Small robot shops and university labs building large drones keep asking for a stronger high-voltage metal servo than anything in our catalogue. I'd like to add one that runs straight off their 28 V supply. It should peak at 25.5 N·m (260 kgf·cm) for a few seconds, hold 7 N·m for as long as it's asked to, and turn at 200°/s unloaded, 90° each way from neutral. Free play at the arm should stay under 1°. It will live outdoors in rain and dust, so aim for IP67. It doesn't have to hold anything with the power off.

It has to suit the frames people already have. It drops in from above through an opening 93 × 46 mm, which has a cable slot 18 mm wide running 20 mm further out from the middle of one short end. It sits on four M6 bolts on 106 × 29 mm, and we promise 7.5 mm holes so that people can line things up. Please stay within 55 mm above and 55 mm below the mounting face, and under 750 g. Our arms bolt on with M3 screws, eight on a 25 mm circle or eight on a 35 mm one. The worst case is the full peak torque going into a single rod 50 mm from the axis. Power, RS-485 and PWM come in through one 6.5 mm cable.

We'd sell about 800 a year at around €650, so parts and labour together should stay near €280. How you get there is up to you.

The designer's answer:

**What the torque asks of 46 mm**

The rod sets the loads. 25.5 N·m on 50 mm is 510 N sideways at the output, and the mounting bolts hardly notice it: the rod pulls at most 74 mm off their centre, so each takes up to about 510 / 4 + 510 × 0.074 / (4 × 0.055) = 300 N sideways. The trouble is inside, where the reducer must fit a body that passes a 46 mm opening.

A strain wave set would remove nearly all the play. Those I know for this torque are about 50 mm across, and I expect one to take over half of the €280. Spur gears fit both limits, so the price and the opening settle it.

The motor must be small and fast. I take a bought brushless one, 28 mm across and 30 long, at 330 rpm/V; brushes would shed dust into a sealed case. At 28 V it runs at 9,240 rpm, and 200°/s is 33.3 rpm, so the ratio can be about 265.

Three equal stages would need 6.4:1 each. With a 12-tooth, module 1 last pinion, that means a 77-tooth output gear almost 80 mm across. I use four stages: 14:86, 18:62, 11:46 and 12:36, in modules 0.4, 0.5, 0.7 and 1. Together they give 265:1 and 209°/s. The output gear is 37.2 mm across.

For torque, 25.5 / 265 is 0.096 N·m at the motor without losses. The motor gives 0.155 N·m at 5.5 A, so 62 % efficiency is enough. I expect about 76 %, and the current limit will be set on test.

**Folding four stages into 92 mm**

Laid out in a line, the centres add up to 20 + 20 + 20 + 24 = 84 mm. With the output gear's radius and the motor's that makes 117 mm. So I fold the train onto three axes in a row: output, middle pin 24 mm away, and motor 20 mm beyond that. Gears 1 and 3 share the middle pin, and gear 2 turns directly above the motor. The body becomes 92 × 45 mm, with the output gear's tips 0.3 mm from the case's end rim.

Gear 2 needs a lower bearing exactly where the motor pinion is. A small 7075 bridge stands over that pinion, open on the side where wheel 1 comes in, and carries a bronze bush on top. Wheel 2 has a tall hollow hub that drops over the bridge, so the bridge costs almost no height.

**The last mesh and what holds it**

At stall the last mesh carries 25.5 / 0.018 = 1,417 N along the pitch circle, or 1,508 N along the line of action. On 11.5 mm of face the flank pressure is 0.418 × √(1,508 × 206,000 × 0.65 / 11.5), about 1,750 MPa. That calls for case-hardened teeth, even for seconds, so all gears are 16MnCr5, hobbed and hardened. Such flanks take about 1,500 MPa without end and up to 1.6 times that in short peaks. The pinion tips are cut back so that they don't harden through.

The middle pin sees this mesh and the 580 N of the mesh before it, losses included, both pushing the same way. Held only at its foot, a 6 mm pin would reach about 1,500 MPa in bending. With its top in a bush in the gear cover it stays near 590 MPa, which hardened 100Cr6, with a yield point above 1,500 MPa, carries.

The output shaft is one piece with its gear and runs in a ball bearing on each side: a 608 in the deck and a 6001 in the cover, centres 34.5 mm apart. With the rod at the height of the disc's face and the worst direction, the 6001 carries 828 + 723 = 1,551 N of its static 2,360 N. The 608 carries 318 + 785 = 1,103 N of 1,370 N. The 608 lies flush in the deck, because wheel 1 passes over it with 0.3 mm to spare.

In the three compound gears the pinion's teeth run on, turned down, into a toothed bore in its wheel. The teeth carry the torque and retaining compound fills their play. A press fit would close the bores of the two pinions that turn on the middle pin.

**Little play at the arm**

The angle sensor reads a magnet under the output shaft, so the loop can correct the gears' average position, but it can't see play between shaft and disc. The disc therefore sits on an 18-tooth spline, thinned by only 0.03 mm, which the shaft's nickel plating fills. An M5 screw pulls a 30° cone in the disc onto the shaft's. The narrowest section is the 10 mm neck under the spline with the M5 thread inside: 16 × 25,500 / (π × 10³ × 0.9375) = 139 MPa in shear. The rod, level with the disc's face, adds 510 × 11 / 92 = 61 MPa of bending, which makes about 250 MPa in all; the steel's core yields near 600 MPa. The disc is 7075, 40 mm across, with M3 threads on both circles.

**Case, heat and water**

The case is a stack of three pieces milled from 6061-T6: gear cover, middle case and bottom cover. Die casting would make cheaper blanks, but it needs three tools for 800 sets a year, and the bearing seats would still be machined. The cover's 5 mm flanges sit at the joint, so 50 mm of servo hangs below the mounting face.

The motor stands in a 28.2 mm bore with thermal paste. Six cooling grooves run round the middle case, 1.5 mm deep along the electronics and down to a 16 mm radius round the motor, where about 1.9 mm of wall remains; four of them stop on each side of the gland. The top groove stops at 18.5 mm to leave room for wheel 2.

Sealing the upper joint is tight: (45 − 37.2) / 2 leaves 3.9 mm a side. That holds a 2.3 mm rebate, a 0.8 mm lip and 0.8 mm of air beside the gear, with nothing left for an outer groove wall. So the rebate is open along the sides, and the silicone ring is moulded 0.25 mm small all round to cling to its lip. The 2.2 mm cord is squeezed to 1.75 mm. The screws stand outside it and need no seals. A two-lip shaft seal sits in the collar, and an M12 gland with a washer brings in the cable.

**Wiring and assembly**

The main board lies at the bottom, partly under the motor, with a thermal pad from its transistors to the bottom cover. Keyed plugs face the board's ends, and no wire crosses a moving joint. The small signal plugs have no latch, and one that shook loose in flight could cost a drone its control. So before release a bead of neutral-cure silicone must be added to bond each to its socket, curing before the bottom cover goes on; it has to be cut away for service. The model doesn't have it yet.

The lower bearing, pin and dowels go into the middle case first, then gear 1 and the bridge. The motor comes up from below and is screwed to the bridge through the deck. The output gear, gear 2 and gear 3 follow, then the cover, whose bearing slides onto the shaft by hand. The shaft seal is then pressed in from outside. Turned over, the case takes the sensor board, gland, main board and bottom cover, which fits one way only. The disc goes on last. For service, four screws open the electronics without touching the gears.

**Check**

- Peak 25.5 N·m: met by calculation down to 62 % efficiency; to be tested.
- 7 N·m continuous: needs about 1.2 A, so a twentieth of the winding loss at 5.5 A; to be tested.
- 200°/s: 209°/s at 28 V before the drag of gears and seal; to be tested.
- ±90°: met, but by firmware only; there is no mechanical stop.
- Play under 1°: I estimate 0.5° at the disc; to be tested.
- IP67: to be tested.
- Opening: met by the body, 92 × 45 mm, and about 92.5 × 45.5 mm where the squeezed gaskets bulge out of their rebates; missed with the cable fitted. The gland is 15.7 mm across and stands 15.5 mm out, inside the slot, but 20.5 − 15.5 leaves 5 mm for a 6.5 mm cable to turn in. Before release, an angled outlet that turns the cable down within the slot must replace the straight gland; its size and seal have to be worked out, and it may cost more. The model still has the straight gland.
- Bolts: met, four 7.5 mm holes on 106 × 29 mm.
- Height: met, 50 mm below the mounting face and 49.7 mm above it, to the centre screw's head.
- Mass under 750 g: met; specified at 630 g, and my sum of the pieces is about 5 % over that.
- Arm circles: met, eight M3 threads on each, but only for arms with a hole in the middle for the 15 mm centre washer and its screw, which stand 5.2 mm above the disc's face. Whether the existing arms have one is still to be asked; if not, the disc must be redrawn to sink the head.
- 50 mm rod: met as long as it pulls no more than 18 mm above the disc's face; higher up, the 608 passes its static rating. The brief gives no height, so the buyer has to confirm it; a higher rod needs a stronger lower bearing.
- Cable: met, one 6.5 mm cable with five cores.
- €280: not costed; quotes for 800 sets have to settle it before release. Spur gears, catalogue bearings, a bought motor and no casting tools serve it.

The trade-offs I accept: a single rod bolted straight to the 35 mm circle at full torque overloads both bearings, so the catalogue must set a shortest arm that grows with the rod's height: 28 mm level with the disc's face, where the 608 already carries 1,353 of 1,370 N, and 50 mm at 18 mm above it. With the power off the output can be driven back, since there is no brake.

design.py (build123d, millimetres) builds the pieces and their assembly, and ends with product, the parts list, where each made piece names the folder of its shop programs. Its other words: bodies: what moves as one, the first standing still; joins: how the copies of a body hold; joints: a tree, each at 0 in the pose drawn; couples: gears, screws, belts and cables; cables: drawn only; order: each copy with the way it comes from, and how far; show: about six seconds of the product at work; stands: false if it is held, hung or bolted down; mounted: what a wall, door or bench holds; yearly: how many are made in a year; spec: the ratings, loads, sizes and flows of such a product; drives: what moves each axis; tools: tool points with their payload; tolerances: datums, sizes and fits that matter, by piece. Part 1 of 2:

FILE: design.py
"""28 V brushless servo, 25.5 N m: a three-piece milled case, four spur stages and a magnetic angle sensor."""

import math
from collections import namedtuple
from functools import cache

from build123d import *


# ---- Case: bottom cover, finned middle case and gear cover, stacked
LENGTH, WIDTH, CORNER_R = 92, 45, 3
LID_H, CASE_H, COVER_H, COLLAR_H = 4.5, 45, 28.5, 2.6
LID_SCREW_SEAT, LID_Z = 2.5, 0.5  # the heads of the bottom screws stand a little proud
CASE_Z = LID_Z + LID_H
COVER_Z = CASE_Z + CASE_H
CHAMFER, EDGE_BREAK, LEAD_IN = 1, 0.5, 0.3
SCREW_X, SCREW_Y = LENGTH / 2 - CORNER_R, WIDTH / 2 - CORNER_R
CORNER_SCREWS = [(sx * SCREW_X, sy * SCREW_Y) for sx in (-1, 1) for sy in (-1, 1)]
NOTCH_R = 3.2  # round the heads of the corner screws
M2, M2_5, M3, M5 = 2, 2.5, 3, 5
TAP_DRILL = {M2: 1.6, M3: 2.5, M5: 4.2}
CLEARANCE = {M2: 2.2, M2_5: 2.9, M3: 3.4}
DRILL_POINT = 140

# ---- Axes, in a row on the centre line
OUTPUT_X = -24
MIDDLE_X = OUTPUT_X + 24
MOTOR_X = MIDDLE_X + 20  # the motor and gear 2 above it
TRAVEL = 90  # each way from neutral

# ---- Gear cover; heights from its joint face
FLANGE_SPAN, FLANGE_T, FLANGE_R = 120, 5, 2
MOUNT_PITCH_X, MOUNT_PITCH_Y, MOUNT_D = 106, 29, 7.5
LEDGE_H, COVER_SCREW_SEAT = 21.5, 17.5
CROWN_HALF, CROWN_BLEND = 24.3, 3  # the raised top has the full width over this half length
CROWN_NEAR_R, CROWN_FAR_R, CROWN_FAR_X = 20.5, 22.5, 15.8
LEDGE_CHAMFER_END, FLANGE_CHAMFER_END, CHAMFER_TIP = 27, 48, 0.5  # the chamfers run out in a cone
COLLAR_D, PIN_BOSS_X, PIN_BOSS_D, PIN_BOSS_H = 20, -1, 14, 1
COVER_WALL, CROWN_WALL, BOSS_FACE = 2.5, 1.8, 19
COVER_BEARING_BOSS_D, BUSH_BOSS_WALL, COVER_RIB, COVER_POCKET_R = 33, 2.5, 3, 3.3
SEAL_D, SEAL_W, SHAFT_HOLE_D = 18, 3, 14  # radial shaft seal 12 x 18 x 3, pressed in from outside, flush with the collar
UPPER_RELIEF_D, LOWER_RELIEF_D, RING_RELIEF = 24, 18, 0.3  # only the bearing's outer ring meets the shoulder

# ---- Middle case; heights from its lower joint face
GROOVES, GROOVE_W, GROOVE_PITCH, TOP_BAND = 6, 3, 5.4, 5
GROOVE_Z = [CASE_H - TOP_BAND - GROOVE_W - k * GROOVE_PITCH for k in range(GROOVES)]
GROOVE_DEPTH, CORE_CORNER_R, CORE_SHOULDER_X, CORE_SHOULDER_R, CORE_MOTOR_R = 1.5, 10, 7, 12, 16
TOP_CORE_R = 18.5  # the top groove leaves room for wheel 2
SHALLOW_Z, SHALLOW_DEPTH, SHALLOW_HALF = GROOVE_Z[-1] - GROOVE_PITCH, 1, 33
SAW_R = 25  # the grooves run out with this radius
GLAND_Z, GLAND_THREAD, GLAND_PITCH = 18.5, 12, 1.5  # M12 x 1.5 cable gland
GLAND_LAND_R, LAND_RUN_OUT = 8.5, 15  # grooves that would cross the gland's seat stop at this angle round the core
DECK_Z, WHEEL_ROOM_Z, RIM, TOP_RIM = 37, 42, 3.5, 3.1
DECK_POCKET_Z, DECK_POCKET_R, SPINE_W, DECK_RIB = 27.5, 2.7, 6, 2.5
DECK_BEARING_BOSS_D, DECK_PIN_BOSS_D, CORE_WALL = 27, 13, 2
CEILING_Z, BOARD_ROOM_Z, BOARD_SEAT_Z = 25, 8.3, 2.1
GLAND_WALL, BAY_R, POST_R = 5, 5.3, 3
SENSOR_HOLE_D, SENSOR_SCREW_PITCH, SENSOR_TAP_TOP, SENSOR_ACCESS_D = 11, 27.5, CEILING_Z + 5.2, 3
LID_TAP_DEPTH, BOARD_TAP_DEPTH, BOARD_DRILL_DEPTH = 7.5, 5.1, 5.8
DOWEL_D, DOWEL_L, DOWEL_LAND_R = 2, 8, 2.3  # ISO 2338 m6
DOWELS = [(-12, 17.8), (10.5, -17.8)]  # the cover goes on one way only
DOWEL_DRILL_D, REAM_RUN_OUT, DOWEL_SLIP_D = 1.85, 0.7, 2.02  # the dowels are tight in the case and slide in the cover

# ---- Gaskets: a round cord in a rebate that is open along the sides and passes inside the screws
CORD_D, GASKET_DEPTH, GASKET_INSET = 2.2, 1.75, 2.3
GASKET_WINDOW = 75  # the length that shows on each side
GASKET_CUT, GASKET_BEND_R, PAD_TIP = 8.9, 3, 1.3  # its way across the corners
GASKET_STRETCH = 0.25  # moulded so much smaller all round, it clings to its lip while the cover goes on

# ---- Bottom cover
LID_FLOOR = 1.5
LUG_L, LUG_T, LUG_H, LUG_PLAY, LUG_LAND = 6, 1.6, 2.5, 0.1, 2  # four lugs guide it into the corners of the case
CORNER_KEYS = {45: 0, 135: 0, 225: 0, 315: 2}  # one corner and its lug stand further in, so that it goes on one way only
PAD_X, PAD_L, PAD_W, PAD_T, PAD_R = 7.5, 12, 22, 1.5, 2  # thermal pad under the transistors
PAD_SQUEEZE, PAD_SEAT, PAD_RIM, PAD_PLAY = 0.3, 0.4, 1.2, 0.3

# ---- Gears: 20 degree involutes, 265 : 1 in all. The pinions' tips are cut back, so that they don't harden through
Gear = namedtuple("Gear", "module teeth shift face thinned addendum pressure_angle", defaults=[1, 20])
SHORT_TIP = 0.9
MOTOR_PINION, WHEEL_1 = Gear(0.4, 14, 0.35, 3.5, 0.04, SHORT_TIP), Gear(0.4, 86, -0.35, 2.5, 0.04)
PINION_1, WHEEL_2 = Gear(0.5, 18, 0.4, 4, 0.04, SHORT_TIP), Gear(0.5, 62, -0.4, 3, 0.04)
PINION_2, WHEEL_3 = Gear(0.7, 11, 0.4, 7.5, 0.03, SHORT_TIP), Gear(0.7, 46, -0.33, 6.5, 0.03)
PINION_3, OUTPUT_GEAR = Gear(1, 12, 0.4, 12.1, 0.03, SHORT_TIP), Gear(1, 36, -0.4, 11.5, 0.03)
# Each pinion's teeth run on, turned down, into a toothed bore of its wheel. The teeth carry the torque; retaining compound fills their play,
# so that no press closes the pinion's bore or strains the hardened hub
Coupling = namedtuple("Coupling", "major minor length")
COUPLING_1, COUPLING_2, COUPLING_3, COUPLING_R = Coupling(9.5, 8.6, WHEEL_1.face), Coupling(8.4, 7, 7.7), Coupling(12.5, 10.8, 6.8), 0.1
PRESS, BUSH_PRESS, PLUG_GRIP, JOURNAL_PLAY, PILOT_PLAY, GLUE_GAP = 0.02, 0.03, 0.04, 0.005, 0.03, 0.05  # on the diameter
RUNNING_PLAY, BUSH_CLOSES = 0.03, 0.015  # pressing a bush in closes its bore by so much
GREASE_POCKET_D, GREASE_POCKET_W = 6.4, 3  # in the middle of pinion 3's bore
Dish = namedtuple("Dish", "hub rim depth")  # the recess that lightens a wheel, under a rim of 1.2 tooth depths
DISH_1, DISH_2, DISH_3, OUTPUT_DISH = Dish(12.5, 30.8, 1.3), Dish(0, 26.5, 1.5), Dish(16, 26.2, 4), Dish(12, 27.2, 7.5)
QUENCH_R = 0.5  # in inside corners, against cracks in the quench
BELL_D, BELL_BORE, BELL_DEPTH, BELL_SHOULDER, BELL_H = 16, 13, 8, 10, 15.2  # wheel 2's tall hub covers the pin bridge
SHIM_WALL, SHIM_T, WHEEL_GAP, END_PLAY, STACK_PLAY = 2, 0.3, 0.6, 0.2, 0.1  # the top shim of each axis is picked, 0.1 to 0.5, to leave this play
GEAR_1_Z = CASE_Z + DECK_Z + SHIM_T
WHEEL_2_Z = GEAR_1_Z + WHEEL_1.face + WHEEL_GAP
PINION_2_Z = WHEEL_2_Z + BELL_H - COUPLING_2.length
PINION_3_Z = GEAR_1_Z + COUPLING_1.length + PINION_1.face + STACK_PLAY + SHIM_T
WHEEL_3_Z = PINION_3_Z + PINION_3.face
PINION_3_TOP = WHEEL_3_Z + COUPLING_3.length  # stands proud of its wheel, and takes the thrust
MOTOR_PINION_Z = GEAR_1_Z + (WHEEL_1.face - MOTOR_PINION.face) / 2

# ---- Gears 1 and 3 run on the middle pin; pinion 2 is cut on its own pin, which turns in two bronze bushes
MIDDLE_PIN_D, MIDDLE_PIN_L, MIDDLE_PIN_FOOT = 6, 43, 10
FAR_PIN_D, FAR_PIN_L = 4, 5.3  # each end of pinion 2
FAR_JOURNAL_D = FAR_PIN_D - BUSH_CLOSES - RUNNING_PLAY
PIN_LEAD_L, PIN_LEAD_ANGLE, REAM_STOCK, REAM_STOP = 1, 15, 0.2, 0.5  # the pin's taper stands on the floor, under the reamed length
Bush = namedtuple("Bush", "bore outside length flange seat_depth")
MIDDLE_BUSH, FAR_BUSH = Bush(MIDDLE_PIN_D, 9, 6, 11, 6.8), Bush(FAR_PIN_D, 6, 4.5, 8.5, 5.3)
BUSH_FLANGE_T = COVER_Z + BOSS_FACE - (PINION_3_TOP + END_PLAY)

# ---- The bridge over the motor pinion
BRIDGE_D, BRIDGE_FOOT_T, BRIDGE_SUNK, TOWER_D = 24, 2.5, 0.8, 12
BRIDGE_ROOM_D, BRIDGE_ROOM_H, BRIDGE_WINDOW_R, BRIDGE_WINDOW_H = 7.5, 4.6, 18, 4.3
BRIDGE_Z = CASE_Z + DECK_Z - BRIDGE_SUNK
BRIDGE_H = PINION_2_Z - SHIM_T - BUSH_FLANGE_T - BRIDGE_Z

# ---- Output shaft; heights from its lower end
# At stall on a 50 mm arm the 608 carries 1.1 of its static 1.37 kN, and the 6001 1.6 of 2.36; arms down to 28 mm stay within both
Bearing = namedtuple("Bearing", "bore outside width inner_ring")
LOWER_BEARING, UPPER_BEARING = Bearing(8, 22, 7, 12.5), Bearing(12, 28, 8, 17.1)
LOWER_JOURNAL_D, UPPER_JOURNAL_D = LOWER_BEARING.bore - JOURNAL_PLAY, UPPER_BEARING.bore - JOURNAL_PLAY  # h5: shaft and cover lift out by hand
LOWER_JOURNAL_L, LOWER_NECK_D, UPPER_NECK_D = 6, 11, 14  # the necks are the bearings' shoulders, 10 and 14 at the least
OUTPUT_Z = CASE_Z + DECK_Z - LOWER_JOURNAL_L
OUTPUT_GEAR_AT, UPPER_JOURNAL_AT, SEAL_TRACK_AT, CONE_AT, SPLINE_AT, OUTPUT_L = 13.3, 32.7, 41.3, 45.8, 50.6, 57.2
UNDERCUT = 0.15  # rounds the corner at each journal's shoulder, and lets the grinding wheel run out
OUTPUT_SHIM_T = 0.2  # picked at assembly to leave 0.1 of end play
SEAL_TRACK_D = 11.95  # with its nickel it still passes the bearing
CONE_ANGLE, SPLINE_NECK_D, SPLINE_NECK_R = 30, 10, 1  # the cone leads the seal's lips on, and is the seat of the disc
SPLINE = Gear(0.6, 18, 0.65, OUTPUT_L - SPLINE_AT, 0.03, 0.2, 25)
CENTRE_TAP_DEPTH, CENTRE_DRILL_DEPTH, HOLLOW_DEPTH = 7.7, 9, 28  # the magnet holder's hole runs on, to save weight
MAGNET_D, MAGNET_T, HOLDER_D, HOLDER_CUP_H, HOLDER_STEM_D, HOLDER_STEM_L = 6, 2.5, 7.7, 3.2, 4, 3.5

# ---- Output disc; heights from the end of its hub
DISC_D, DISC_T, HUB_D, HUB_H, HUB_GAP = 40, 3.5, 20, 9.5, 0.4
DISC_RECESS_D, DISC_RECESS = 15.4, 1
DISC_CIRCLES, DISC_HOLES, DISC_ANGLE = (25, 35), 8, -8
DISC_SPLINE_MAJOR, DISC_SPLINE_MINOR = 12, 10.4
DISC_Z = COVER_Z + COVER_H + COLLAR_H + HUB_GAP
CONE_SLOPE = 2 * math.tan(math.radians(CONE_ANGLE))  # of the diameter
DISC_MOUTH_D = SEAL_TRACK_D + (OUTPUT_Z + CONE_AT - DISC_Z) * CONE_SLOPE
WASHER_D, WASHER_BORE, WASHER_T = 15, 5.3, 1.2  # ISO 7093 M5

# ---- Brushless motor, 28 x 30; heights from its mounting face
MOTOR_D, MOTOR_L, MOTOR_BORE_D, MOTOR_PILOT_D, MOTOR_PILOT_H = 28, 30, 28.2, 10, 1.5  # thermal paste fills the gap in the bore
MOTOR_SHAFT_D, MOTOR_SHAFT_L, MOTOR_FLAT, MOTOR_SCREW_PITCH, MOTOR_TAP_DEPTH = 3, 5.5, 0.4, 19, 4.8
ROTOR_D, ROTOR_L, AIR_GAP = 13, 19, 0.3
MOTOR_PINION_BORE = MOTOR_SHAFT_D + PILOT_PLAY  # room for the retaining compound
MOTOR_LEADS_AT = 27.7  # the leads leave the side of the rear cap
MOTOR_DECK_T = 2.4
MOTOR_SEAT_Z = DECK_Z - MOTOR_DECK_T  # in the middle case
MOTOR_Z = CASE_Z + MOTOR_SEAT_Z
MOTOR_SCREWS = [(0, side * MOTOR_SCREW_PITCH / 2) for side in (-1, 1)]
MOTOR_DOWEL, MOTOR_DOWEL_HOLE_D = (MOTOR_SCREW_PITCH / 2, 0), 2.2  # tight in the bridge, it clocks bridge and motor to the deck

# ---- Cable gland and cable
GLAND_AF, GLAND_BODY_L, GLAND_GAP, GLAND_NUT_AF, GLAND_NUT_L, GLAND_DOME = 14, 5.2, 0.8, 13, 6.5, 2.2
GLAND_THREAD_L, GLAND_SEAL_D, GLAND_SEAL_L = 6, 9.5, 7
GLAND_WASHER_D, GLAND_WASHER_T, GLAND_WASHER_SQUEEZED = 15, 1, 0.8  # seals the thread
CABLE_D, CABLE_END_X = 6.5, -80

# ---- Boards and connectors
BOARD_T, BOARD_R = 1.6, 1.5
BOARD_LEFT, BOARD_RIGHT, BOARD_W = -28.8, 24.3, 36.6
BOARD_SCREWS = [(x, side * 15.7) for x in (-25.5, 8) for side in (-1, 1)]
BOARD_Z = CASE_Z + BOARD_SEAT_Z - BOARD_T
SENSOR_BOARD_L, SENSOR_BOARD_W, SENSOR_BOARD_R = 32.5, 14, 3
SENSOR_SCREWS = [(side * SENSOR_SCREW_PITCH / 2, 0) for side in (-1, 1)]
SENSOR_BOARD_Z = CASE_Z + CEILING_Z - BOARD_T
Connector = namedtuple("Connector", "ways pitch width depth height")
SUPPLY, PHASES = Connector(6, 2, 16, 7.6, 2), Connector(4, 2, 12, 7.6, 2)  # Molex Pico-Lock 2.0, 6.5 A
HALL, SENSOR = Connector(5, 1, 7, 4.25, 2.9), Connector(4, 1, 6, 4.25, 2.9)  # JST SH
SOCKET_WALL, SOCKET_SIDE, SOCKET_BACK, PLUG_OUT, PLUG_KEY = 0.25, 0.6, 1.2, 1.5, 0.6
SOCKET_LEFT_X, SOCKET_RIGHT_X = BOARD_LEFT + 0.8, BOARD_RIGHT - 0.8  # the mouths face the board's ends
SUPPLY_Y, SENSOR_Y, PHASES_Y, HALL_Y = -4, 9.1, -5, 7
POWER_CORE_D, PHASE_LEAD_D, SIGNAL_CORE_D, SENSOR_WIRE_D, WIRE_BEND_R, LOOP_X = 1.5, 1.2, 1, 0.7, 5, 35.5

UP = (Align.CENTER, Align.CENTER, Align.MIN)
DOWN = (Align.CENTER, Align.CENTER, Align.MAX)


# ================================================================ outlines and tools

def level(z):
    return Plane.XY.offset(z)


def polar(radius, degrees):
    return radius * math.cos(math.radians(degrees)), radius * math.sin(math.radians(degrees))


def with_corners(sketch, radius):
    """A pocket's outline with the radius that a cutter leaves in its corners."""
    cores = [core for face in sketch.faces() for core in offset(face, -radius, mode=Mode.PRIVATE).faces()]
    return Sketch([offset(core, radius, mode=Mode.PRIVATE).face() for core in cores])


def turned(points):
    """The half section of a round piece from (diameter, height) pairs."""
    with BuildSketch(Plane.XZ) as section:
        with BuildLine():
            Polyline([(d / 2, z) for d, z in points], close=True)
        make_face()
    return section.sketch


@cache
def drilled(*steps, point=True):
    """The room of a hole that goes down from z = 0: (diameter, depth) steps, and the drill's point."""
    rim, top = [(0, 0)], 0
    for d, depth in steps:
        rim += [(d, -top), (d, -depth)]
        top = depth
    tip = steps[-1][0] / 2 / math.tan(math.radians(DRILL_POINT / 2)) if point else 0
    with BuildPart() as hole:
        revolve(turned([*rim, (0, -top - tip)]), Axis.Z)
    return hole.part


def mouth(d, size=LEAD_IN):
    """The lead-in chamfer of a hole that goes down from z = 0."""
    with BuildPart() as cone:
        Cone(d / 2, d / 2 + size, size, align=DOWN)
    return cone.part


def pin_seat(d, foot):
    return [drilled((d, foot - REAM_STOP), (d - REAM_STOCK, foot), point=False), mouth(d)]


def from_below(spots, z=0):
    return Locations(*[Location((x, y, z), (180, 0, 0)) for x, y in spots])


def from_above(spots, z):
    return Locations(*[(x, y, z) for x, y in spots])


def tip_diameter(gear):
    return gear.module * (gear.teeth + 2 * gear.addendum + 2 * gear.shift)


def root_diameter(gear):
    return gear.module * (gear.teeth - 2.5 + 2 * gear.shift)


@cache
def teeth(gear, tip=None, root=None):
    """The outline of involute teeth, one of them centred on +x."""
    angle = math.radians(gear.pressure_angle)
    base = gear.module * gear.teeth / 2 * math.cos(angle)
    tip, root = (tip or tip_diameter(gear)) / 2, (root or root_diameter(gear)) / 2
    at_base = (math.pi / 2 + 2 * gear.shift * math.tan(angle) - gear.thinned / gear.module) / gear.teeth + math.tan(angle) - angle
    foot = root if root > base - 0.02 else base
    radii = [foot + (tip - foot) * k / 4 for k in range(5)]
    rolls = [math.acos(min(1, base / r)) for r in radii]
    flank = [(r, math.degrees(at_base - math.tan(roll) + roll)) for r, roll in zip(radii, rolls)]
    pitch, at_foot, at_tip = 360 / gear.teeth, flank[0][1], flank[-1][1]
    edges = []
    for middle in (k * pitch for k in range(gear.teeth)):
        for side in (-1, 1):
            edges.append(Edge.make_spline([Vector(polar(r, middle + side * half)) for r, half in flank]))
            if foot > root:
                edges.append(Edge.make_line(polar(root, middle + side * at_foot), polar(foot, middle + side * at_foot)))
        edges.append(Edge.make_three_point_arc(*[polar(tip, middle + a) for a in (-at_tip, 0, at_tip)]))
        edges.append(Edge.make_three_point_arc(*[polar(root, middle + a) for a in (at_foot, pitch / 2, pitch - at_foot)]))
    with BuildSketch() as outline:
        add(Face(Wire(edges)))
    return outline.sketch


@cache
def toothed_bore(pinion, coupling):
    """The gaps have rounded corners, against cracks."""
    with BuildSketch() as bore:
        add(teeth(pinion._replace(thinned=0), coupling.major, coupling.minor))
        fillet([v for v in bore.vertices() if math.hypot(v.X, v.Y) > coupling.major / 2 - 1e-3], COUPLING_R)
    return bore.sketch


def spline_bore():
    """The disc's spline, with a tooth on +x."""
    return teeth(SPLINE._replace(thinned=0), DISC_SPLINE_MAJOR, DISC_SPLINE_MINOR).rotate(Axis.Z, 180 / SPLINE.teeth)


@cache
def body_outline(length=LENGTH, radius=CORNER_R):
    with BuildSketch() as outline:
        RectangleRounded(length, WIDTH, radius)
    return outline.sketch


@cache
def octagon(inset, radius=0):
    """The case's outline, set in and cut across the corners to pass inside the screws."""
    cut = GASKET_CUT - (inset - GASKET_INSET) * (2 - math.sqrt(2))
    with BuildSketch() as outline:
        Rectangle(LENGTH - 2 * inset, WIDTH - 2 * inset)
        chamfer(outline.vertices(), cut)
        if radius:
            fillet(outline.vertices(), radius)
    return outline.sketch


def at_corners(inset):
    """The middle of each diagonal wall of the case's lower opening, set in, with x pointing out."""
    cut = GASKET_CUT - (RIM - GASKET_INSET) * (2 - math.sqrt(2))
    x, y = LENGTH / 2 - RIM - cut / 2, WIDTH / 2 - RIM - cut / 2
    return Locations(*[Location((math.copysign(x, polar(1, angle)[0]), math.copysign(y, polar(1, angle)[1])), angle) * Pos(-inset - key, 0) for angle, key in CORNER_KEYS.items()])


@cache
def keyed_opening(inset=0, sharp=False):
    with BuildSketch() as outline:
        Rectangle(LENGTH - 2 * RIM, WIDTH - 2 * RIM)
        with at_corners(inset):
            Rectangle(WIDTH, WIDTH, align=(Align.MIN, Align.CENTER), mode=Mode.SUBTRACT)
        if not sharp:
            fillet(outline.vertices(), BAY_R)
    return outline.sketch


@cache
def corner_notches():
    reach = 2 * CORNER_R
    with BuildSketch() as notches:
        with Locations(*[(x + math.copysign(reach, x), y + math.copysign(reach, y)) for x, y in CORNER_SCREWS]):
            RectangleRounded(2 * (reach + NOTCH_R), 2 * (reach + NOTCH_R), NOTCH_R)
    return notches.sketch


# ================================================================ gear cover

@cache
def crown_outline():
    """The raised top: full width in the middle, with an arc at each end."""
    with BuildSketch() as outline:
        with Locations((OUTPUT_X, 0)):
            Circle(CROWN_NEAR_R)
        with Locations((CROWN_FAR_X, 0)):
            Circle(CROWN_FAR_R)
        Rectangle(2 * CROWN_HALF, 2 * WIDTH)
        fillet([v for v in outline.vertices() if abs(abs(v.X) - CROWN_HALF) < 1e-3 and abs(v.Y) < WIDTH / 2], CROWN_BLEND)
        Rectangle(LENGTH, WIDTH, mode=Mode.INTERSECT)
    return outline.sketch


def less_dowel_lands(sketch):
    with BuildSketch() as room:
        add(sketch)
        with Locations(*[(x, y + math.copysign(DOWEL_LAND_R, y)) for x, y in DOWELS]):
            SlotCenterToCenter(2 * DOWEL_LAND_R, 2 * DOWEL_LAND_R, rotation=90, mode=Mode.SUBTRACT)
    return room.sketch


@cache
def gear_room():
    return with_corners(less_dowel_lands(octagon(COVER_WALL)), COVER_POCKET_R)


@cache
def crown_room():
    with BuildSketch() as room:
        with Locations((OUTPUT_X, 0)):
            Circle(CROWN_NEAR_R - CROWN_WALL)
        with Locations((CROWN_FAR_X, 0)):
            Circle(CROWN_FAR_R - CROWN_WALL)
        with Locations(((OUTPUT_X + CROWN_FAR_X) / 2, 0)):
            Rectangle(CROWN_FAR_X - OUTPUT_X, WIDTH)
        add(less_dowel_lands(octagon(COVER_WALL)), mode=Mode.INTERSECT)
    return with_corners(room.sketch, COVER_POCKET_R)


@cache
def crown_pockets():
    """Lightening pockets between the bosses of the bearing and the two bushes."""
    with BuildSketch() as pockets:
        add(crown_room())
        with Locations((OUTPUT_X, 0)):
            Circle(COVER_BEARING_BOSS_D / 2, mode=Mode.SUBTRACT)
        with Locations((DOWELS[0][0], 0)):
            Rectangle(LENGTH, WIDTH, align=(Align.MAX, Align.CENTER), mode=Mode.SUBTRACT)
        for x, bush in (MIDDLE_X, MIDDLE_BUSH), (MOTOR_X, FAR_BUSH):
            with Locations((x, 0)):
                Circle(bush.outside / 2 + BUSH_BOSS_WALL, mode=Mode.SUBTRACT)
        with Locations(((OUTPUT_X + MOTOR_X) / 2, 0)):
            Rectangle(MOTOR_X - OUTPUT_X, COVER_RIB, mode=Mode.SUBTRACT)
        with Locations((MIDDLE_X, 0)):
            Rectangle(COVER_RIB, WIDTH, mode=Mode.SUBTRACT)
    return with_corners(pockets.sketch, COVER_POCKET_R)


def chamfered_slab(outline, height, chamfer_end):
    """A slab whose top edge is chamfered, except along the sides within chamfer_end of the middle."""
    depth = CHAMFER + CHAMFER_TIP
    with BuildPart() as slab:
        extrude(outline, height)
        chamfer(slab.edges().group_by(Axis.Z)[-1], CHAMFER)
        Box(2 * chamfer_end, WIDTH, height, align=UP)
        with Locations((0, 0, height)), GridLocations(2 * chamfer_end, WIDTH + 2 * CHAMFER_TIP, 2, 2):
            Cone(0, depth, depth, align=DOWN, mode=Mode.SUBTRACT)
    return slab.part


def make_gear_cover():
    output = [(OUTPUT_X, 0)]
    with BuildPart() as cover:
        # Raised top with the output collar and the boss over the middle pin
        extrude(crown_outline(), COVER_H)
        chamfer(cover.edges().group_by(Axis.Z)[-1], CHAMFER)
        with from_above([(PIN_BOSS_X, 0)], COVER_H):
            Cylinder(PIN_BOSS_D / 2, PIN_BOSS_H, align=UP)
        with from_above(output, COVER_H):
            Cylinder(COLLAR_D / 2, COLLAR_H, align=UP)
        chamfer(cover.edges().group_by(Axis.Z)[-1], LEAD_IN)
        # Body up to the ledges, and the flanges
        add(chamfered_slab(body_outline(), LEDGE_H, LEDGE_CHAMFER_END))
        add(chamfered_slab(body_outline(FLANGE_SPAN, FLANGE_R), FLANGE_T, FLANGE_CHAMFER_END))
        with Locations((0, 0, FLANGE_T)), GridLocations(MOUNT_PITCH_X, MOUNT_PITCH_Y, 2, 2):
            Hole(MOUNT_D / 2, FLANGE_T)
        # Corner screws
        extrude(level(COVER_SCREW_SEAT) * corner_notches(), LEDGE_H, mode=Mode.SUBTRACT)
        with from_above(CORNER_SCREWS, COVER_SCREW_SEAT):
            Hole(CLEARANCE[M3] / 2, COVER_SCREW_SEAT)
        # Room for the gears
        extrude(gear_room(), BOSS_FACE, dir=(0, 0, 1), mode=Mode.SUBTRACT)
        extrude(crown_pockets(), COVER_H - CROWN_WALL, dir=(0, 0, 1), mode=Mode.SUBTRACT)
        # Seats of the upper bearing, the shaft seal, the bushes and the dowels
        to_top = COVER_H + COLLAR_H - BOSS_FACE
        seats = (UPPER_BEARING.outside - PRESS, UPPER_BEARING.width), (UPPER_RELIEF_D, UPPER_BEARING.width + RING_RELIEF), (SHAFT_HOLE_D, to_top)
        with from_below(output, BOSS_FACE):
            add([drilled(*seats, point=False), mouth(UPPER_BEARING.outside - PRESS)], mode=Mode.SUBTRACT)
        with from_above(output, COVER_H + COLLAR_H):
            add([drilled((SEAL_D, SEAL_W), point=False), mouth(SEAL_D)], mode=Mode.SUBTRACT)
        for x, bush in (MIDDLE_X, MIDDLE_BUSH), (MOTOR_X, FAR_BUSH):
            with from_below([(x, 0)], BOSS_FACE):
                add(pin_seat(bush.outside, bush.seat_depth), mode=Mode.SUBTRACT)
        with from_below(DOWELS):
            depth = DOWEL_L / 2 + EDGE_BREAK
            add([drilled((DOWEL_SLIP_D, depth), (DOWEL_DRILL_D, depth + REAM_RUN_OUT)), mouth(DOWEL_SLIP_D)], mode=Mode.SUBTRACT)
    return cover.part


# ================================================================ middle case

@cache
def core_outline(inset=0, nose_r=CORE_MOTOR_R):
    """The floor of the cooling grooves: shallow along the electronics, close round the motor."""
    half, left = WIDTH / 2 - GROOVE_DEPTH, GROOVE_DEPTH - LENGTH / 2
    shoulder = Vector(CORE_SHOULDER_X, half - CORE_SHOULDER_R)
    to_motor = Vector(MOTOR_X, 0) - shoulder
    normal = math.degrees(math.atan2(to_motor.Y, to_motor.X) + math.acos((CORE_SHOULDER_R - nose_r) / to_motor.length))
    with BuildSketch() as outline:
        with BuildLine():
            corner = CenterArc((left + CORE_CORNER_R, half - CORE_CORNER_R), CORE_CORNER_R - inset, 90, 90)
            bend = CenterArc(shoulder, CORE_SHOULDER_R - inset, normal, 90 - normal)
            nose = CenterArc((MOTOR_X, 0), nose_r - inset, 0, normal)
            Line(nose @ 1, bend @ 0)
            Line(bend @ 1, corner @ 0)
            Line(corner @ 1, (left + inset, 0))
            mirror(about=Plane.XZ)
        make_face()
    return outline.sketch


def land_run_out():
    """Where the grooves beside the gland leave the core, and the centre of their run-out, on the +y side."""
    centre = Vector(GROOVE_DEPTH - LENGTH / 2 + CORE_CORNER_R, WIDTH / 2 - GROOVE_DEPTH - CORE_CORNER_R)
    return [centre + polar(radius, 180 - LAND_RUN_OUT) for radius in (CORE_CORNER_R, CORE_CORNER_R + SAW_R)]


def meets_gland(groove_z):
    return groove_z < GLAND_Z + GLAND_LAND_R and groove_z + GROOVE_W > GLAND_Z - GLAND_LAND_R


@cache
def groove(beside_gland, nose_r):
    with BuildSketch() as cut:
        Rectangle(LENGTH + 2, WIDTH + 2)
        add(core_outline(0, nose_r), mode=Mode.SUBTRACT)
        if beside_gland:
            leaves, centre = land_run_out()
            with Locations((leaves.X, 0)):
                Rectangle(LENGTH, 2 * leaves.Y, align=(Align.MAX, Align.CENTER), mode=Mode.SUBTRACT)
            with Locations((centre.X, centre.Y), (centre.X, -centre.Y)):
                Circle(SAW_R)
    return cut.sketch


@cache
def corner_pads():
    """The four lands on which the covers seat, outside the gasket."""
    window, y = GASKET_WINDOW / 2, WIDTH / 2 - PAD_TIP
    across = window + y - (LENGTH / 2 - PAD_TIP)
    with BuildSketch() as pads:
        with BuildLine():
            Polyline((window, WIDTH / 2), (window, y), (LENGTH / 2 - PAD_TIP, across), (LENGTH / 2, across), (LENGTH / 2, WIDTH / 2), close=True)
        make_face()
        mirror(about=Plane.XZ)
        mirror(about=Plane.YZ)
    return pads.sketch


@cache
def gasket_groove():
    with BuildSketch() as rebate:
        Rectangle(LENGTH, WIDTH)
        add(octagon(GASKET_INSET, GASKET_BEND_R), mode=Mode.SUBTRACT)
        add(corner_pads(), mode=Mode.SUBTRACT)
    return rebate.sketch


@cache
def wheel_room():
    return with_corners(less_dowel_lands(octagon(TOP_RIM)), DECK_POCKET_R)


@cache
def deck_room():
    with BuildSketch() as room:
        add(less_dowel_lands(octagon(RIM)))
        add(core_outline(CORE_WALL, TOP_CORE_R), mode=Mode.INTERSECT)
    return with_corners(room.sketch, DECK_POCKET_R)


@cache
def deck_pockets():
    """Lightening pockets that leave a spine under the three axes and a rib across the bearing."""
    with BuildSketch() as pockets:
        add(deck_room())
        Rectangle(LENGTH, SPINE_W, mode=Mode.SUBTRACT)
        with Locations((OUTPUT_X, 0)):
            Circle(DECK_BEARING_BOSS_D / 2, mode=Mode.SUBTRACT)
            Rectangle(DECK_RIB, WIDTH, mode=Mode.SUBTRACT)
        with Locations((MIDDLE_X, 0)):
            Circle(DECK_PIN_BOSS_D / 2, mode=Mode.SUBTRACT)
        with Locations((MOTOR_X, 0)):
            Circle(CORE_MOTOR_R, mode=Mode.SUBTRACT)
        with Locations((CORE_SHOULDER_X, 0)):
            Rectangle(LENGTH, WIDTH, align=(Align.MIN, Align.CENTER), mode=Mode.SUBTRACT)
    return with_corners(pockets.sketch, DECK_POCKET_R)


def less_posts(sketch):
    with BuildSketch() as room:
        add(sketch)
        with Locations(*[(x, y + math.copysign(POST_R, y)) for x, y in BOARD_SCREWS]):
            SlotCenterToCenter(2 * POST_R, 2 * POST_R, rotation=90, mode=Mode.SUBTRACT)
    return room.sketch


@cache
def board_room():
    return with_corners(less_posts(keyed_opening(sharp=True)), BAY_R)


@cache
def electronics_bay():
    with BuildSketch() as bay:
        add(less_posts(octagon(RIM)))
        with Locations((GLAND_WALL - LENGTH / 2, 0)):
            Rectangle(LENGTH / 2 - GLAND_WALL + CORE_SHOULDER_X, WIDTH, align=(Align.MIN, Align.CENTER), mode=Mode.INTERSECT)
        with Locations((MOTOR_X, 0)):
            Circle(CORE_MOTOR_R, mode=Mode.SUBTRACT)
    return with_corners(bay.sketch, BAY_R)


def make_middle_case():
    output, middle, motor = [(OUTPUT_X, 0)], [(MIDDLE_X, 0)], [(MOTOR_X, 0)]
    with BuildPart() as case:
        extrude(body_outline(), CASE_H)
        # Cooling grooves
        for z in GROOVE_Z:
            extrude(level(z) * groove(meets_gland(z), TOP_CORE_R if z == GROOVE_Z[0] else CORE_MOTOR_R), GROOVE_W, dir=(0, 0, 1), mode=Mode.SUBTRACT)
        with BuildSketch(level(SHALLOW_Z)):
            with GridLocations(0, WIDTH + 2 * (SAW_R - SHALLOW_DEPTH), 1, 2):
                SlotCenterToCenter(2 * SHALLOW_HALF, 2 * SAW_R)
        extrude(amount=GROOVE_W, mode=Mode.SUBTRACT)
        # Gasket rebates and corner screws
        for z in (0, CASE_H - GASKET_DEPTH):
            extrude(level(z) * gasket_groove(), GASKET_DEPTH, dir=(0, 0, 1), mode=Mode.SUBTRACT)
        with from_above(CORNER_SCREWS, CASE_H):
            Hole(M3 / 2, TOP_BAND)
        with from_below(CORNER_SCREWS):
            add(drilled((M3, LID_TAP_DEPTH), (TAP_DRILL[M3], GROOVE_Z[-1]), point=False), mode=Mode.SUBTRACT)
        # Gear deck
        for outline, floor in (wheel_room(), WHEEL_ROOM_Z), (deck_room(), DECK_Z), (deck_pockets(), DECK_POCKET_Z):
            extrude(level(floor) * outline, CASE_H, dir=(0, 0, 1), mode=Mode.SUBTRACT)
        # Rooms of the boards and the motor
        for outline, ceiling in (keyed_opening(), BOARD_SEAT_Z), (board_room(), BOARD_ROOM_Z), (electronics_bay(), CEILING_Z):
            extrude(outline, ceiling, dir=(0, 0, 1), mode=Mode.SUBTRACT)
        with from_above(motor, 0):
            Cylinder(MOTOR_BORE_D / 2, MOTOR_SEAT_Z, align=UP, mode=Mode.SUBTRACT)
        with from_below(motor, BOARD_ROOM_Z):
            add(mouth(MOTOR_BORE_D, EDGE_BREAK), mode=Mode.SUBTRACT)
        with from_below(BOARD_SCREWS, BOARD_SEAT_Z):
            add(drilled((M2, BOARD_TAP_DEPTH), (TAP_DRILL[M2], BOARD_DRILL_DEPTH)), mode=Mode.SUBTRACT)
        # Seats of the lower bearing, the middle pin, the bridge, the motor and the dowels
        seats = (LOWER_BEARING.outside - PRESS, LOWER_BEARING.width), (LOWER_RELIEF_D, LOWER_BEARING.width + RING_RELIEF), (SENSOR_HOLE_D, DECK_Z - CEILING_Z)
        with from_above(output, DECK_Z):
            add([drilled(*seats, point=False), mouth(LOWER_BEARING.outside - PRESS)], mode=Mode.SUBTRACT)
        with from_above(middle, DECK_Z):
            add(pin_seat(MIDDLE_PIN_D, MIDDLE_PIN_FOOT), mode=Mode.SUBTRACT)
        with from_above(motor, DECK_Z):
            add([drilled((BRIDGE_D, BRIDGE_SUNK), (MOTOR_PILOT_D, MOTOR_DECK_T), point=False), mouth(BRIDGE_D)], mode=Mode.SUBTRACT)
            with Locations(*MOTOR_SCREWS):
                Hole(CLEARANCE[M2_5] / 2, MOTOR_DECK_T)
            with Locations(MOTOR_DOWEL):
                Hole(MOTOR_DOWEL_HOLE_D / 2, MOTOR_DECK_T)
        with from_above(DOWELS, CASE_H):
            add([drilled((DOWEL_D, DOWEL_L / 2), (DOWEL_DRILL_D, DOWEL_L / 2 + REAM_RUN_OUT)), mouth(DOWEL_D)], mode=Mode.SUBTRACT)
        # The sensor board's holes are tapped from the deck
        with from_above(output, DECK_Z), Locations(*SENSOR_SCREWS):
            add(drilled((SENSOR_ACCESS_D, DECK_Z - SENSOR_TAP_TOP), (M2, DECK_Z - CEILING_Z), point=False), mode=Mode.SUBTRACT)
        # Thread of the cable gland
        with BuildSketch(Plane.YZ.offset(-LENGTH / 2)):
            with Locations((0, GLAND_Z)):
                Circle(GLAND_THREAD / 2)
        extrude(amount=GLAND_WALL, mode=Mode.SUBTRACT)
    return case.part


# ================================================================ bottom cover, gasket and thermal pad

def pad_outline(margin=0):
    with BuildSketch() as outline:
        RectangleRounded(PAD_L + 2 * margin, PAD_W + 2 * margin, PAD_R + margin)
    return outline.sketch


PAD_Z = BOARD_Z - PAD_T + PAD_SQUEEZE - LID_Z  # in the bottom cover


@cache
def lugs():
    with BuildSketch() as outlines:
        with at_corners(LUG_PLAY + LUG_T / 2):
            SlotOverall(LUG_L, LUG_T, rotation=90)
    return outlines.sketch


def make_bottom_cover():
    with BuildPart() as lid:
        extrude(body_outline(), LID_H)
        chamfer(lid.edges().group_by(Axis.Z)[0], CHAMFER)
        extrude(corner_notches(), LID_SCREW_SEAT, mode=Mode.SUBTRACT)
        with from_above(CORNER_SCREWS, LID_H):
            Hole(CLEARANCE[M3] / 2, LID_H)
        # Recess, and a land with a seat for the thermal pad
        extrude(level(LID_FLOOR) * keyed_opening(LUG_LAND), LID_H, mode=Mode.SUBTRACT)
        extrude(Pos(PAD_X, 0, LID_FLOOR) * pad_outline(PAD_PLAY + PAD_RIM), PAD_Z + PAD_SEAT - LID_FLOOR)
        extrude(Pos(PAD_X, 0, PAD_Z) * pad_outline(PAD_PLAY), PAD_SEAT, mode=Mode.SUBTRACT)
        # Lugs
        extrude(level(LID_H) * lugs(), LUG_H)
        chamfer(lid.edges().group_by(Axis.Z)[-1], LEAD_IN)
    return lid.part


def make_case_gasket():
    """Drawn free: its lip stretches it, and the covers squeeze it by a fifth."""
    with BuildPart() as gasket:
        path = octagon(GASKET_INSET + GASKET_STRETCH - CORD_D / 2, GASKET_BEND_R - GASKET_STRETCH + CORD_D / 2).wire()
        with BuildSketch(Plane(origin=path @ 0, z_dir=path % 0)):
            Circle(CORD_D / 2)
        sweep(path=path)
    return gasket.part


def make_thermal_pad():
    with BuildPart() as pad:
        extrude(pad_outline(), PAD_T)
    return pad.part


# ================================================================ gear train

def dish_outline(dish):
    with BuildSketch() as ring:
        Circle(dish.rim / 2)
        Circle(dish.hub / 2, mode=Mode.SUBTRACT)
    return ring.sketch


def dish_room(dish):
    """Lies over its floor at z = 0."""
    with BuildPart() as room:
        extrude(dish_outline(dish), dish.depth)
        fillet(room.edges().group_by(Axis.Z)[0], QUENCH_R)
    return room.part


def circles(piece, *places):
    """A round piece's edges at (diameter, height) pairs."""
    return [e for e in piece.edges().filter_by(GeomType.CIRCLE) if any(abs(2 * e.radius - d) + abs(e.arc_center.Z - z) < 1e-3 for d, z in places)]


def flatted(d):
    """The section of the motor's shaft, with its flat."""
    with BuildSketch() as section:
        Circle(d / 2)
        with Locations((d / 2 - MOTOR_FLAT, 0)):
            Rectangle(d, d, align=(Align.MIN, Align.CENTER), mode=Mode.SUBTRACT)
    return section.sketch


def make_motor_pinion():
    """Bonded on the motor's shaft, and driven by its flat."""
    with BuildPart() as pinion:
        extrude(teeth(MOTOR_PINION), MOTOR_PINION.face)
        extrude(flatted(MOTOR_PINION_BORE), MOTOR_PINION.face, mode=Mode.SUBTRACT)
        with from_below([(0, 0)]):
            add(mouth(MOTOR_PINION_BORE - 2 * MOTOR_FLAT, MOTOR_FLAT + LEAD_IN), mode=Mode.SUBTRACT)
    return pinion.part


def pinion_teeth(gear, coupling):
    """The coupling from z = 0, and the full teeth above it."""
    with BuildPart() as pinion:
        extrude(teeth(gear), coupling.length + gear.face)
        with BuildSketch():
            Circle(tip_diameter(gear))
            Circle((coupling.major - GLUE_GAP) / 2, mode=Mode.SUBTRACT)
        extrude(amount=coupling.length, mode=Mode.SUBTRACT)
    return pinion.part


def hollow_pinion(gear, coupling):
    with BuildPart() as pinion:
        add(pinion_teeth(gear, coupling))
        Hole(MIDDLE_PIN_D / 2)
        chamfer(circles(pinion, (MIDDLE_PIN_D, 0), (MIDDLE_PIN_D, coupling.length + gear.face)), LEAD_IN)
    return pinion.part


def make_pinion_1():
    return hollow_pinion(PINION_1, COUPLING_1)


def make_pinion_2():
    """One piece with its pin."""
    length = COUPLING_2.length + PINION_2.face
    with BuildPart() as pinion:
        add(pinion_teeth(PINION_2, COUPLING_2))
        with Locations((0, 0, length / 2)):
            Cylinder(FAR_JOURNAL_D / 2, length + 2 * FAR_PIN_L)
        ends = pinion.edges().group_by(Axis.Z)
        chamfer(ends[0] + ends[-1], LEAD_IN)
    return pinion.part


def make_pinion_3():
    with BuildPart() as pinion:
        add(hollow_pinion(PINION_3, COUPLING_3))
        with Locations((0, 0, (COUPLING_3.length + PINION_3.face) / 2)):
            Cylinder(GREASE_POCKET_D / 2, GREASE_POCKET_W, mode=Mode.SUBTRACT)
    return pinion.part


def coupling_mouth(coupling):
    """The lead-in of a toothed bore, out past the roots of its gaps."""
    return mouth(coupling.minor, (coupling.major - coupling.minor) / 2 + COUPLING_R)


def flat_wheel(gear, dish, pinion, coupling, entry):
    with BuildPart() as wheel:
        extrude(teeth(gear), gear.face)
        with from_above([(0, 0)], gear.face - dish.depth):
            add(dish_room(dish), mode=Mode.SUBTRACT)
        extrude(toothed_bore(pinion, coupling), gear.face, mode=Mode.SUBTRACT)
        with Locations(entry):
            add(coupling_mouth(coupling), mode=Mode.SUBTRACT)
    return wheel.part


def make_wheel_1():
    return flat_wheel(WHEEL_1, DISH_1, PINION_1, COUPLING_1, Pos(0, 0, WHEEL_1.face))


def make_wheel_2():
    with BuildPart() as wheel:
        extrude(teeth(WHEEL_2), WHEEL_2.face)
        Cylinder(BELL_D / 2, BELL_SHOULDER, align=UP)
        Cylinder(BELL_BORE / 2, BELL_H, align=UP)
        chamfer(wheel.edges().group_by(Axis.Z)[-1], EDGE_BREAK)
        Cylinder(DISH_2.rim / 2, DISH_2.depth, align=UP, mode=Mode.SUBTRACT)
        Cylinder(BELL_BORE / 2, BELL_DEPTH, align=UP, mode=Mode.SUBTRACT)
        fillet(circles(wheel, (BELL_D, WHEEL_2.face), (BELL_BORE, BELL_SHOULDER), (DISH_2.rim, DISH_2.depth), (BELL_BORE, BELL_DEPTH)), QUENCH_R)
        extrude(toothed_bore(PINION_2, COUPLING_2), BELL_H, mode=Mode.SUBTRACT)
        with from_above([(0, 0)], BELL_H):
            add(coupling_mouth(COUPLING_2), mode=Mode.SUBTRACT)
    return wheel.part


def make_wheel_3():
    return flat_wheel(WHEEL_3, DISH_3, PINION_3, COUPLING_3, Rotation(180, 0, 0))


NECK_AT = CONE_AT + (SEAL_TRACK_D - SPLINE_NECK_D) / CONE_SLOPE
UNDERCUTS = (LOWER_JOURNAL_D - 2 * UNDERCUT, LOWER_JOURNAL_L - QUENCH_R), (UPPER_JOURNAL_D - 2 * UNDERCUT, UPPER_JOURNAL_AT + QUENCH_R)


def spline_run_out():
    """The half section of the groove under the spline: the cone, and a radius at each end of the neck."""
    outside = 2 * SPLINE_NECK_R + UPPER_NECK_D
    with BuildSketch(Plane.XZ) as section:
        with BuildLine():
            corners = [(outside, CONE_AT), (SEAL_TRACK_D, CONE_AT), (SPLINE_NECK_D, NECK_AT), (SPLINE_NECK_D, SPLINE_AT), (outside, SPLINE_AT)]
            Polyline([(d / 2, z) for d, z in corners], close=True)
        make_face()
        fillet(section.vertices().group_by(Axis.X)[0], SPLINE_NECK_R)
    return section.sketch


def make_output_gear():
    """One piece with its shaft: journal, neck past wheel 1, gear, neck past wheel 3, journal, the seal's track, cone and spline."""
    lower, upper, gear_top, tips = LOWER_JOURNAL_D, UPPER_JOURNAL_D, OUTPUT_GEAR_AT + OUTPUT_GEAR.face, tip_diameter(SPLINE)
    with BuildPart() as shaft:
        revolve(turned([
            (0, 0), (lower - 2 * LEAD_IN, 0), (lower, LEAD_IN), (lower, LOWER_JOURNAL_L), (LOWER_NECK_D, LOWER_JOURNAL_L), (LOWER_NECK_D, OUTPUT_GEAR_AT),
            (UPPER_NECK_D, gear_top), (UPPER_NECK_D, UPPER_JOURNAL_AT), (upper, UPPER_JOURNAL_AT), (upper, SEAL_TRACK_AT),
            (SEAL_TRACK_D, SEAL_TRACK_AT), (SEAL_TRACK_D, NECK_AT), (0, NECK_AT)]), Axis.Z)
        extrude(level(OUTPUT_GEAR_AT) * teeth(OUTPUT_GEAR), OUTPUT_GEAR.face)
        fillet(circles(shaft, (LOWER_NECK_D, OUTPUT_GEAR_AT), (UPPER_NECK_D, gear_top)), QUENCH_R)
        with BuildSketch(Plane.XZ):
            with Locations(*[(d / 2, z) for d, z in UNDERCUTS]):
                SlotOverall(UPPER_NECK_D, 2 * QUENCH_R, align=(Align.MIN, Align.CENTER))
        revolve(axis=Axis.Z, mode=Mode.SUBTRACT)
        with from_below([(0, 0)], OUTPUT_GEAR_AT + OUTPUT_DISH.depth):
            add(dish_room(OUTPUT_DISH), mode=Mode.SUBTRACT)
        extrude(level(NECK_AT) * teeth(SPLINE).rotate(Axis.Z, 180 / SPLINE.teeth), OUTPUT_L - NECK_AT)
        revolve(spline_run_out(), Axis.Z, mode=Mode.SUBTRACT)
        lead = [(tips - 2 * LEAD_IN, OUTPUT_L), (tips + 2 * LEAD_IN, OUTPUT_L - 2 * LEAD_IN), (tips + 2 * LEAD_IN, OUTPUT_L)]
        revolve(turned(lead), Axis.Z, mode=Mode.SUBTRACT)
        with from_above([(0, 0)], OUTPUT_L):
            add(drilled((M5, CENTRE_TAP_DEPTH), (TAP_DRILL[M5], CENTRE_DRILL_DEPTH)), mode=Mode.SUBTRACT)
        with from_below([(0, 0)]):
            add([drilled((HOLDER_STEM_D, HOLLOW_DEPTH)), mouth(HOLDER_STEM_D)], mode=Mode.SUBTRACT)
    return shaft.part


def make_middle_pin():
    """A pressed foot with a tapered lead, and a running length."""
    press, run, taper = MIDDLE_PIN_D + PRESS, MIDDLE_PIN_D - RUNNING_PLAY, 2 * PIN_LEAD_L * math.tan(math.radians(PIN_LEAD_ANGLE))
    foot, length = MIDDLE_PIN_FOOT - LEAD_IN, MIDDLE_PIN_L
    with BuildPart() as pin:
        revolve(turned([(0, 0), (press - taper, 0), (press, PIN_LEAD_L), (press, foot), (run, foot), (run, length - EDGE_BREAK), (run - 2 * EDGE_BREAK, length), (0, length)]), Axis.Z)
    return pin.part


def pin_bush(size):
    """The flange, from z = 0, takes the gear's thrust."""
    with BuildPart() as bush:
        Cylinder(size.flange / 2, BUSH_FLANGE_T, align=UP)
        Cylinder((size.outside + BUSH_PRESS) / 2, BUSH_FLANGE_T + size.length, align=UP)
        chamfer(bush.edges().group_by(Axis.Z)[-1], LEAD_IN)
        Hole(size.bore / 2)
        chamfer(bush.edges().group_by(Axis.Z)[0].sort_by(SortBy.RADIUS)[0], LEAD_IN)
    return bush.part


def make_middle_bush():
    return pin_bush(MIDDLE_BUSH)


def make_far_bush():
    return pin_bush(FAR_BUSH)


def make_pin_bridge():
    """Carries gear 2's lower bush above the motor pinion, and is open toward wheel 1."""
    with BuildPart() as bridge:
        Cylinder((BRIDGE_D - PILOT_PLAY) / 2, BRIDGE_FOOT_T, align=UP)
        Cylinder(TOWER_D / 2, BRIDGE_H, align=UP)
        chamfer(bridge.edges().group_by(Axis.Z)[-1], EDGE_BREAK)
        Cylinder(BRIDGE_ROOM_D / 2, BRIDGE_ROOM_H, align=UP, mode=Mode.SUBTRACT)
        with Locations((MIDDLE_X - MOTOR_X, 0)):
            Cylinder(BRIDGE_WINDOW_R, BRIDGE_WINDOW_H, align=UP, mode=Mode.SUBTRACT)
        with from_above([(0, 0)], BRIDGE_H):
            add(pin_seat(FAR_BUSH.outside, FAR_BUSH.seat_depth), mode=Mode.SUBTRACT)
        with from_above(MOTOR_SCREWS, BRIDGE_FOOT_T):
            Hole(CLEARANCE[M2_5] / 2, BRIDGE_FOOT_T)
        with from_below([MOTOR_DOWEL]):
            add([drilled((DOWEL_D, BRIDGE_FOOT_T), point=False), mouth(DOWEL_D)], mode=Mode.SUBTRACT)
    return bridge.part


def make_magnet_holder():
    """Brass keeps the magnet's field off the steel shaft."""
    with BuildPart() as holder:
        Cylinder(HOLDER_D / 2, HOLDER_CUP_H, align=UP)
        Cylinder((HOLDER_STEM_D - GLUE_GAP) / 2, HOLDER_CUP_H + HOLDER_STEM_L, align=UP)
        chamfer(holder.edges().group_by(Axis.Z)[-1], LEAD_IN)
        Cylinder((MAGNET_D + GLUE_GAP) / 2, MAGNET_T, align=UP, mode=Mode.SUBTRACT)
    return holder.part


# ================================================================ output disc

DISC_SCREWS = [polar(circle / 2, k * 360 / DISC_HOLES) for circle in DISC_CIRCLES for k in range(DISC_HOLES)]

def make_output_disc():
    top = HUB_H + DISC_T
    with BuildPart() as disc:
        Cylinder(HUB_D / 2, HUB_H, align=UP)
        with Locations((0, 0, HUB_H)):
            Cylinder(DISC_D / 2, DISC_T, align=UP)
        chamfer(disc.edges().group_by(Axis.Z)[0] + disc.edges().filter_by(GeomType.CIRCLE).group_by(SortBy.RADIUS)[-1], LEAD_IN)
        with Locations((0, 0, top)):
            Hole(DISC_RECESS_D / 2, DISC_RECESS)
        with from_above(DISC_SCREWS, top):
            Hole(M3 / 2, DISC_T)
        # The spline is broached through and masked from the anodising; the centre screw draws the cone in its mouth onto the shaft's
        extrude(spline_bore(), top, mode=Mode.SUBTRACT)
        Cone(DISC_MOUTH_D / 2, SPLINE_NECK_D / 2, (DISC_MOUTH_D - SPLINE_NECK_D) / CONE_SLOPE, align=UP, mode=Mode.SUBTRACT)
    return disc.part


# ================================================================ boards

def make_main_board():
    with BuildPart() as board:
        with BuildSketch():
            with Locations(((BOARD_LEFT + BOARD_RIGHT) / 2, 0)):
                RectangleRounded(BOARD_RIGHT - BOARD_LEFT, BOARD_W, BOARD_R)
            with Locations(*BOARD_SCREWS):
                Circle(CLEARANCE[M2] / 2, mode=Mode.SUBTRACT)
        extrude(amount=BOARD_T)
    return board.part


def make_sensor_board():
    with BuildPart() as board:
        with BuildSketch():
            RectangleRounded(SENSOR_BOARD_L, SENSOR_BOARD_W, SENSOR_BOARD_R)
            with Locations(*SENSOR_SCREWS):
                Circle(CLEARANCE[M2] / 2, mode=Mode.SUBTRACT)
        extrude(amount=BOARD_T)
    return board.part


# ================================================================ bought parts

def make_motor_stator():
    with BuildPart() as stator:
        Cylinder(MOTOR_D / 2, MOTOR_L, align=DOWN)
        Cylinder((MOTOR_PILOT_D - PILOT_PLAY) / 2, MOTOR_PILOT_H, align=UP)
        chamfer(stator.edges().group_by(Axis.Z)[0] + stator.edges().group_by(Axis.Z)[-1], LEAD_IN)
        with Locations((0, 0, -MOTOR_L / 2)):
            Cylinder(ROTOR_D / 2 + AIR_GAP, ROTOR_L + 2 * AIR_GAP, mode=Mode.SUBTRACT)
        with Locations((0, 0, 1 - MOTOR_L)):
            Cylinder((MOTOR_SHAFT_D + PILOT_PLAY) / 2, 2 * MOTOR_L, align=UP, mode=Mode.SUBTRACT)
        with Locations(*MOTOR_SCREWS):
            Cylinder(M2_5 / 2, MOTOR_TAP_DEPTH, align=DOWN, mode=Mode.SUBTRACT)
        with Locations(MOTOR_DOWEL):
            Cylinder(MOTOR_DOWEL_HOLE_D / 2, MOTOR_TAP_DEPTH, align=DOWN, mode=Mode.SUBTRACT)
    return stator.part


def make_motor_rotor():
    with BuildPart() as rotor:
        extrude(flatted(MOTOR_SHAFT_D), MOTOR_SHAFT_L)
        with Locations((0, 0, MOTOR_PINION_Z - MOTOR_Z)):
            Cylinder(MOTOR_SHAFT_D / 2, MOTOR_PINION_Z - MOTOR_Z + MOTOR_L - 1.5, align=DOWN)
        with Locations((0, 0, -MOTOR_L / 2)):
            Cylinder(ROTOR_D / 2, ROTOR_L)
    return rotor.part


def make_ring(bore, outside, width):
    with BuildPart() as ring:
        Cylinder(outside / 2, width, align=UP)
        Hole(bore / 2)
    return ring.part


def make_shim(bore, thickness=SHIM_T):
    return make_ring(bore, bore + 2 * SHIM_WALL, thickness)


def make_inner_ring(bearing):
    return make_ring(bearing.bore, bearing.inner_ring, bearing.width)


def make_outer_ring(bearing):
    with BuildPart() as ring:
        add(make_ring(bearing.inner_ring + 0.6, bearing.outside, bearing.width))
        chamfer(ring.edges().filter_by(GeomType.CIRCLE).group_by(SortBy.RADIUS)[-1], LEAD_IN)
    return ring.part


def make_shaft_seal():
    """Drawn free: its rim is over the seat's size and its lips under the shaft's. The main lip faces the water, the second the grease."""
    shaft = UPPER_BEARING.bore
    with BuildPart() as seal:
        revolve(turned([(SEAL_D + 0.3, 0), (SEAL_D + 0.3, SEAL_W), (SEAL_D - 1.4, SEAL_W), (SEAL_D - 1.4, 1), (shaft + 2, 1), (shaft + 1.8, 2.8), (shaft + 0.6, 2.8),
                        (shaft - 0.4, 2.4), (shaft - 0.4, 1.9), (shaft + 0.6, 1.2), (shaft + 0.6, 0.8), (shaft - 0.4, 0.4), (shaft - 0.4, 0.1), (shaft + 0.6, 0)]), Axis.Z)
    return seal.part


def make_rod(d, length, edge):
    with BuildPart() as rod:
        Cylinder(d / 2, length, align=UP)
        chamfer(rod.edges().filter_by(GeomType.CIRCLE), edge)
    return rod.part


def make_cap_screw(d, length):
    """ISO 4762."""
    head, key = {M2: (3.8, 1.5), M2_5: (4.5, 2), M3: (5.5, 2.5), M5: (8.5, 4)}[d]
    with BuildPart() as screw:
        Cylinder(head / 2, d, align=UP)
        chamfer(screw.edges().group_by(Axis.Z)[-1], d / 10)
        Cylinder(d / 2, length, align=DOWN)
        chamfer(screw.edges().group_by(Axis.Z)[0], 0.12 * d)
        with BuildSketch(level(d)):
            RegularPolygon(key / 2, 6, major_radius=False)
        extrude(amount=-0.55 * d, mode=Mode.SUBTRACT)
    return screw.part


GLAND_NUT_AT = GLAND_BODY_L + GLAND_GAP
GLAND_L = GLAND_NUT_AT + GLAND_NUT_L + GLAND_DOME


def make_cable_gland():
    """The thread points to -z."""
    # Body and dome nut are one solid, with the nut drawn tight
    with BuildPart() as gland:
        for flats, start, length in (GLAND_AF, 0, GLAND_BODY_L), (GLAND_NUT_AF, GLAND_NUT_AT, GLAND_NUT_L):
            with BuildSketch(level(start)):
                RegularPolygon(flats / 2, 6, major_radius=False)
                Circle(0.56 * flats, mode=Mode.INTERSECT)
            extrude(amount=length)
        with Locations((0, 0, -GLAND_THREAD_L)):
            Cylinder(GLAND_THREAD / 2, GLAND_THREAD_L + GLAND_NUT_AT, align=UP)
        with Locations((0, 0, GLAND_L)):
            Cylinder(GLAND_NUT_AF / 2 - 0.1, GLAND_DOME, align=DOWN)
        fillet(gland.edges().group_by(Axis.Z)[-1], GLAND_DOME - 0.2)
        Hole(CABLE_D / 2 + LEAD_IN)
        with Locations((0, 0, GLAND_NUT_AT)):
            Cylinder(GLAND_SEAL_D / 2, GLAND_SEAL_L, align=UP, mode=Mode.SUBTRACT)
    return gland.part


def plug_nose(connector, grip=0):
    """The part of a plug that enters its socket, from the mouth at x = 0; one corner is keyed."""
    width, height = connector.width - 2 * SOCKET_SIDE + grip, connector.height - 2 * SOCKET_WALL
    with BuildPart() as nose:
        with BuildSketch(Plane.YZ) as section:
            with Locations((0, connector.height / 2)):
                Rectangle(width, height)
            chamfer(section.vertices().group_by(Axis.Y)[-1].sort_by(Axis.X)[-1], PLUG_KEY)
        extrude(amount=SOCKET_BACK - connector.depth)
    return nose.part


def make_socket(connector):
    """Lies on z = 0 with its mouth toward +x."""
    with BuildPart() as socket:
        Box(connector.depth, connector.width, connector.height, align=(Align.MAX, Align.CENTER, Align.MIN))
        add(plug_nose(connector), mode=Mode.SUBTRACT)
    return socket.part


def make_plug(connector):
    with BuildPart() as plug:
        add(plug_nose(connector, PLUG_GRIP))
        with Locations((0, 0, connector.height / 2)):
            Box(PLUG_OUT, connector.width, connector.height - SOCKET_WALL, align=(Align.MIN, Align.CENTER, Align.CENTER))
    return plug.part


# ================================================================ assembly

def meshed(angle, gear, mate, toward):
    """The angle at which mate, lying toward that direction from gear, has a gap for gear's tooth."""
    return toward + 180 + (180 - (angle - toward) * gear.teeth) / mate.teeth
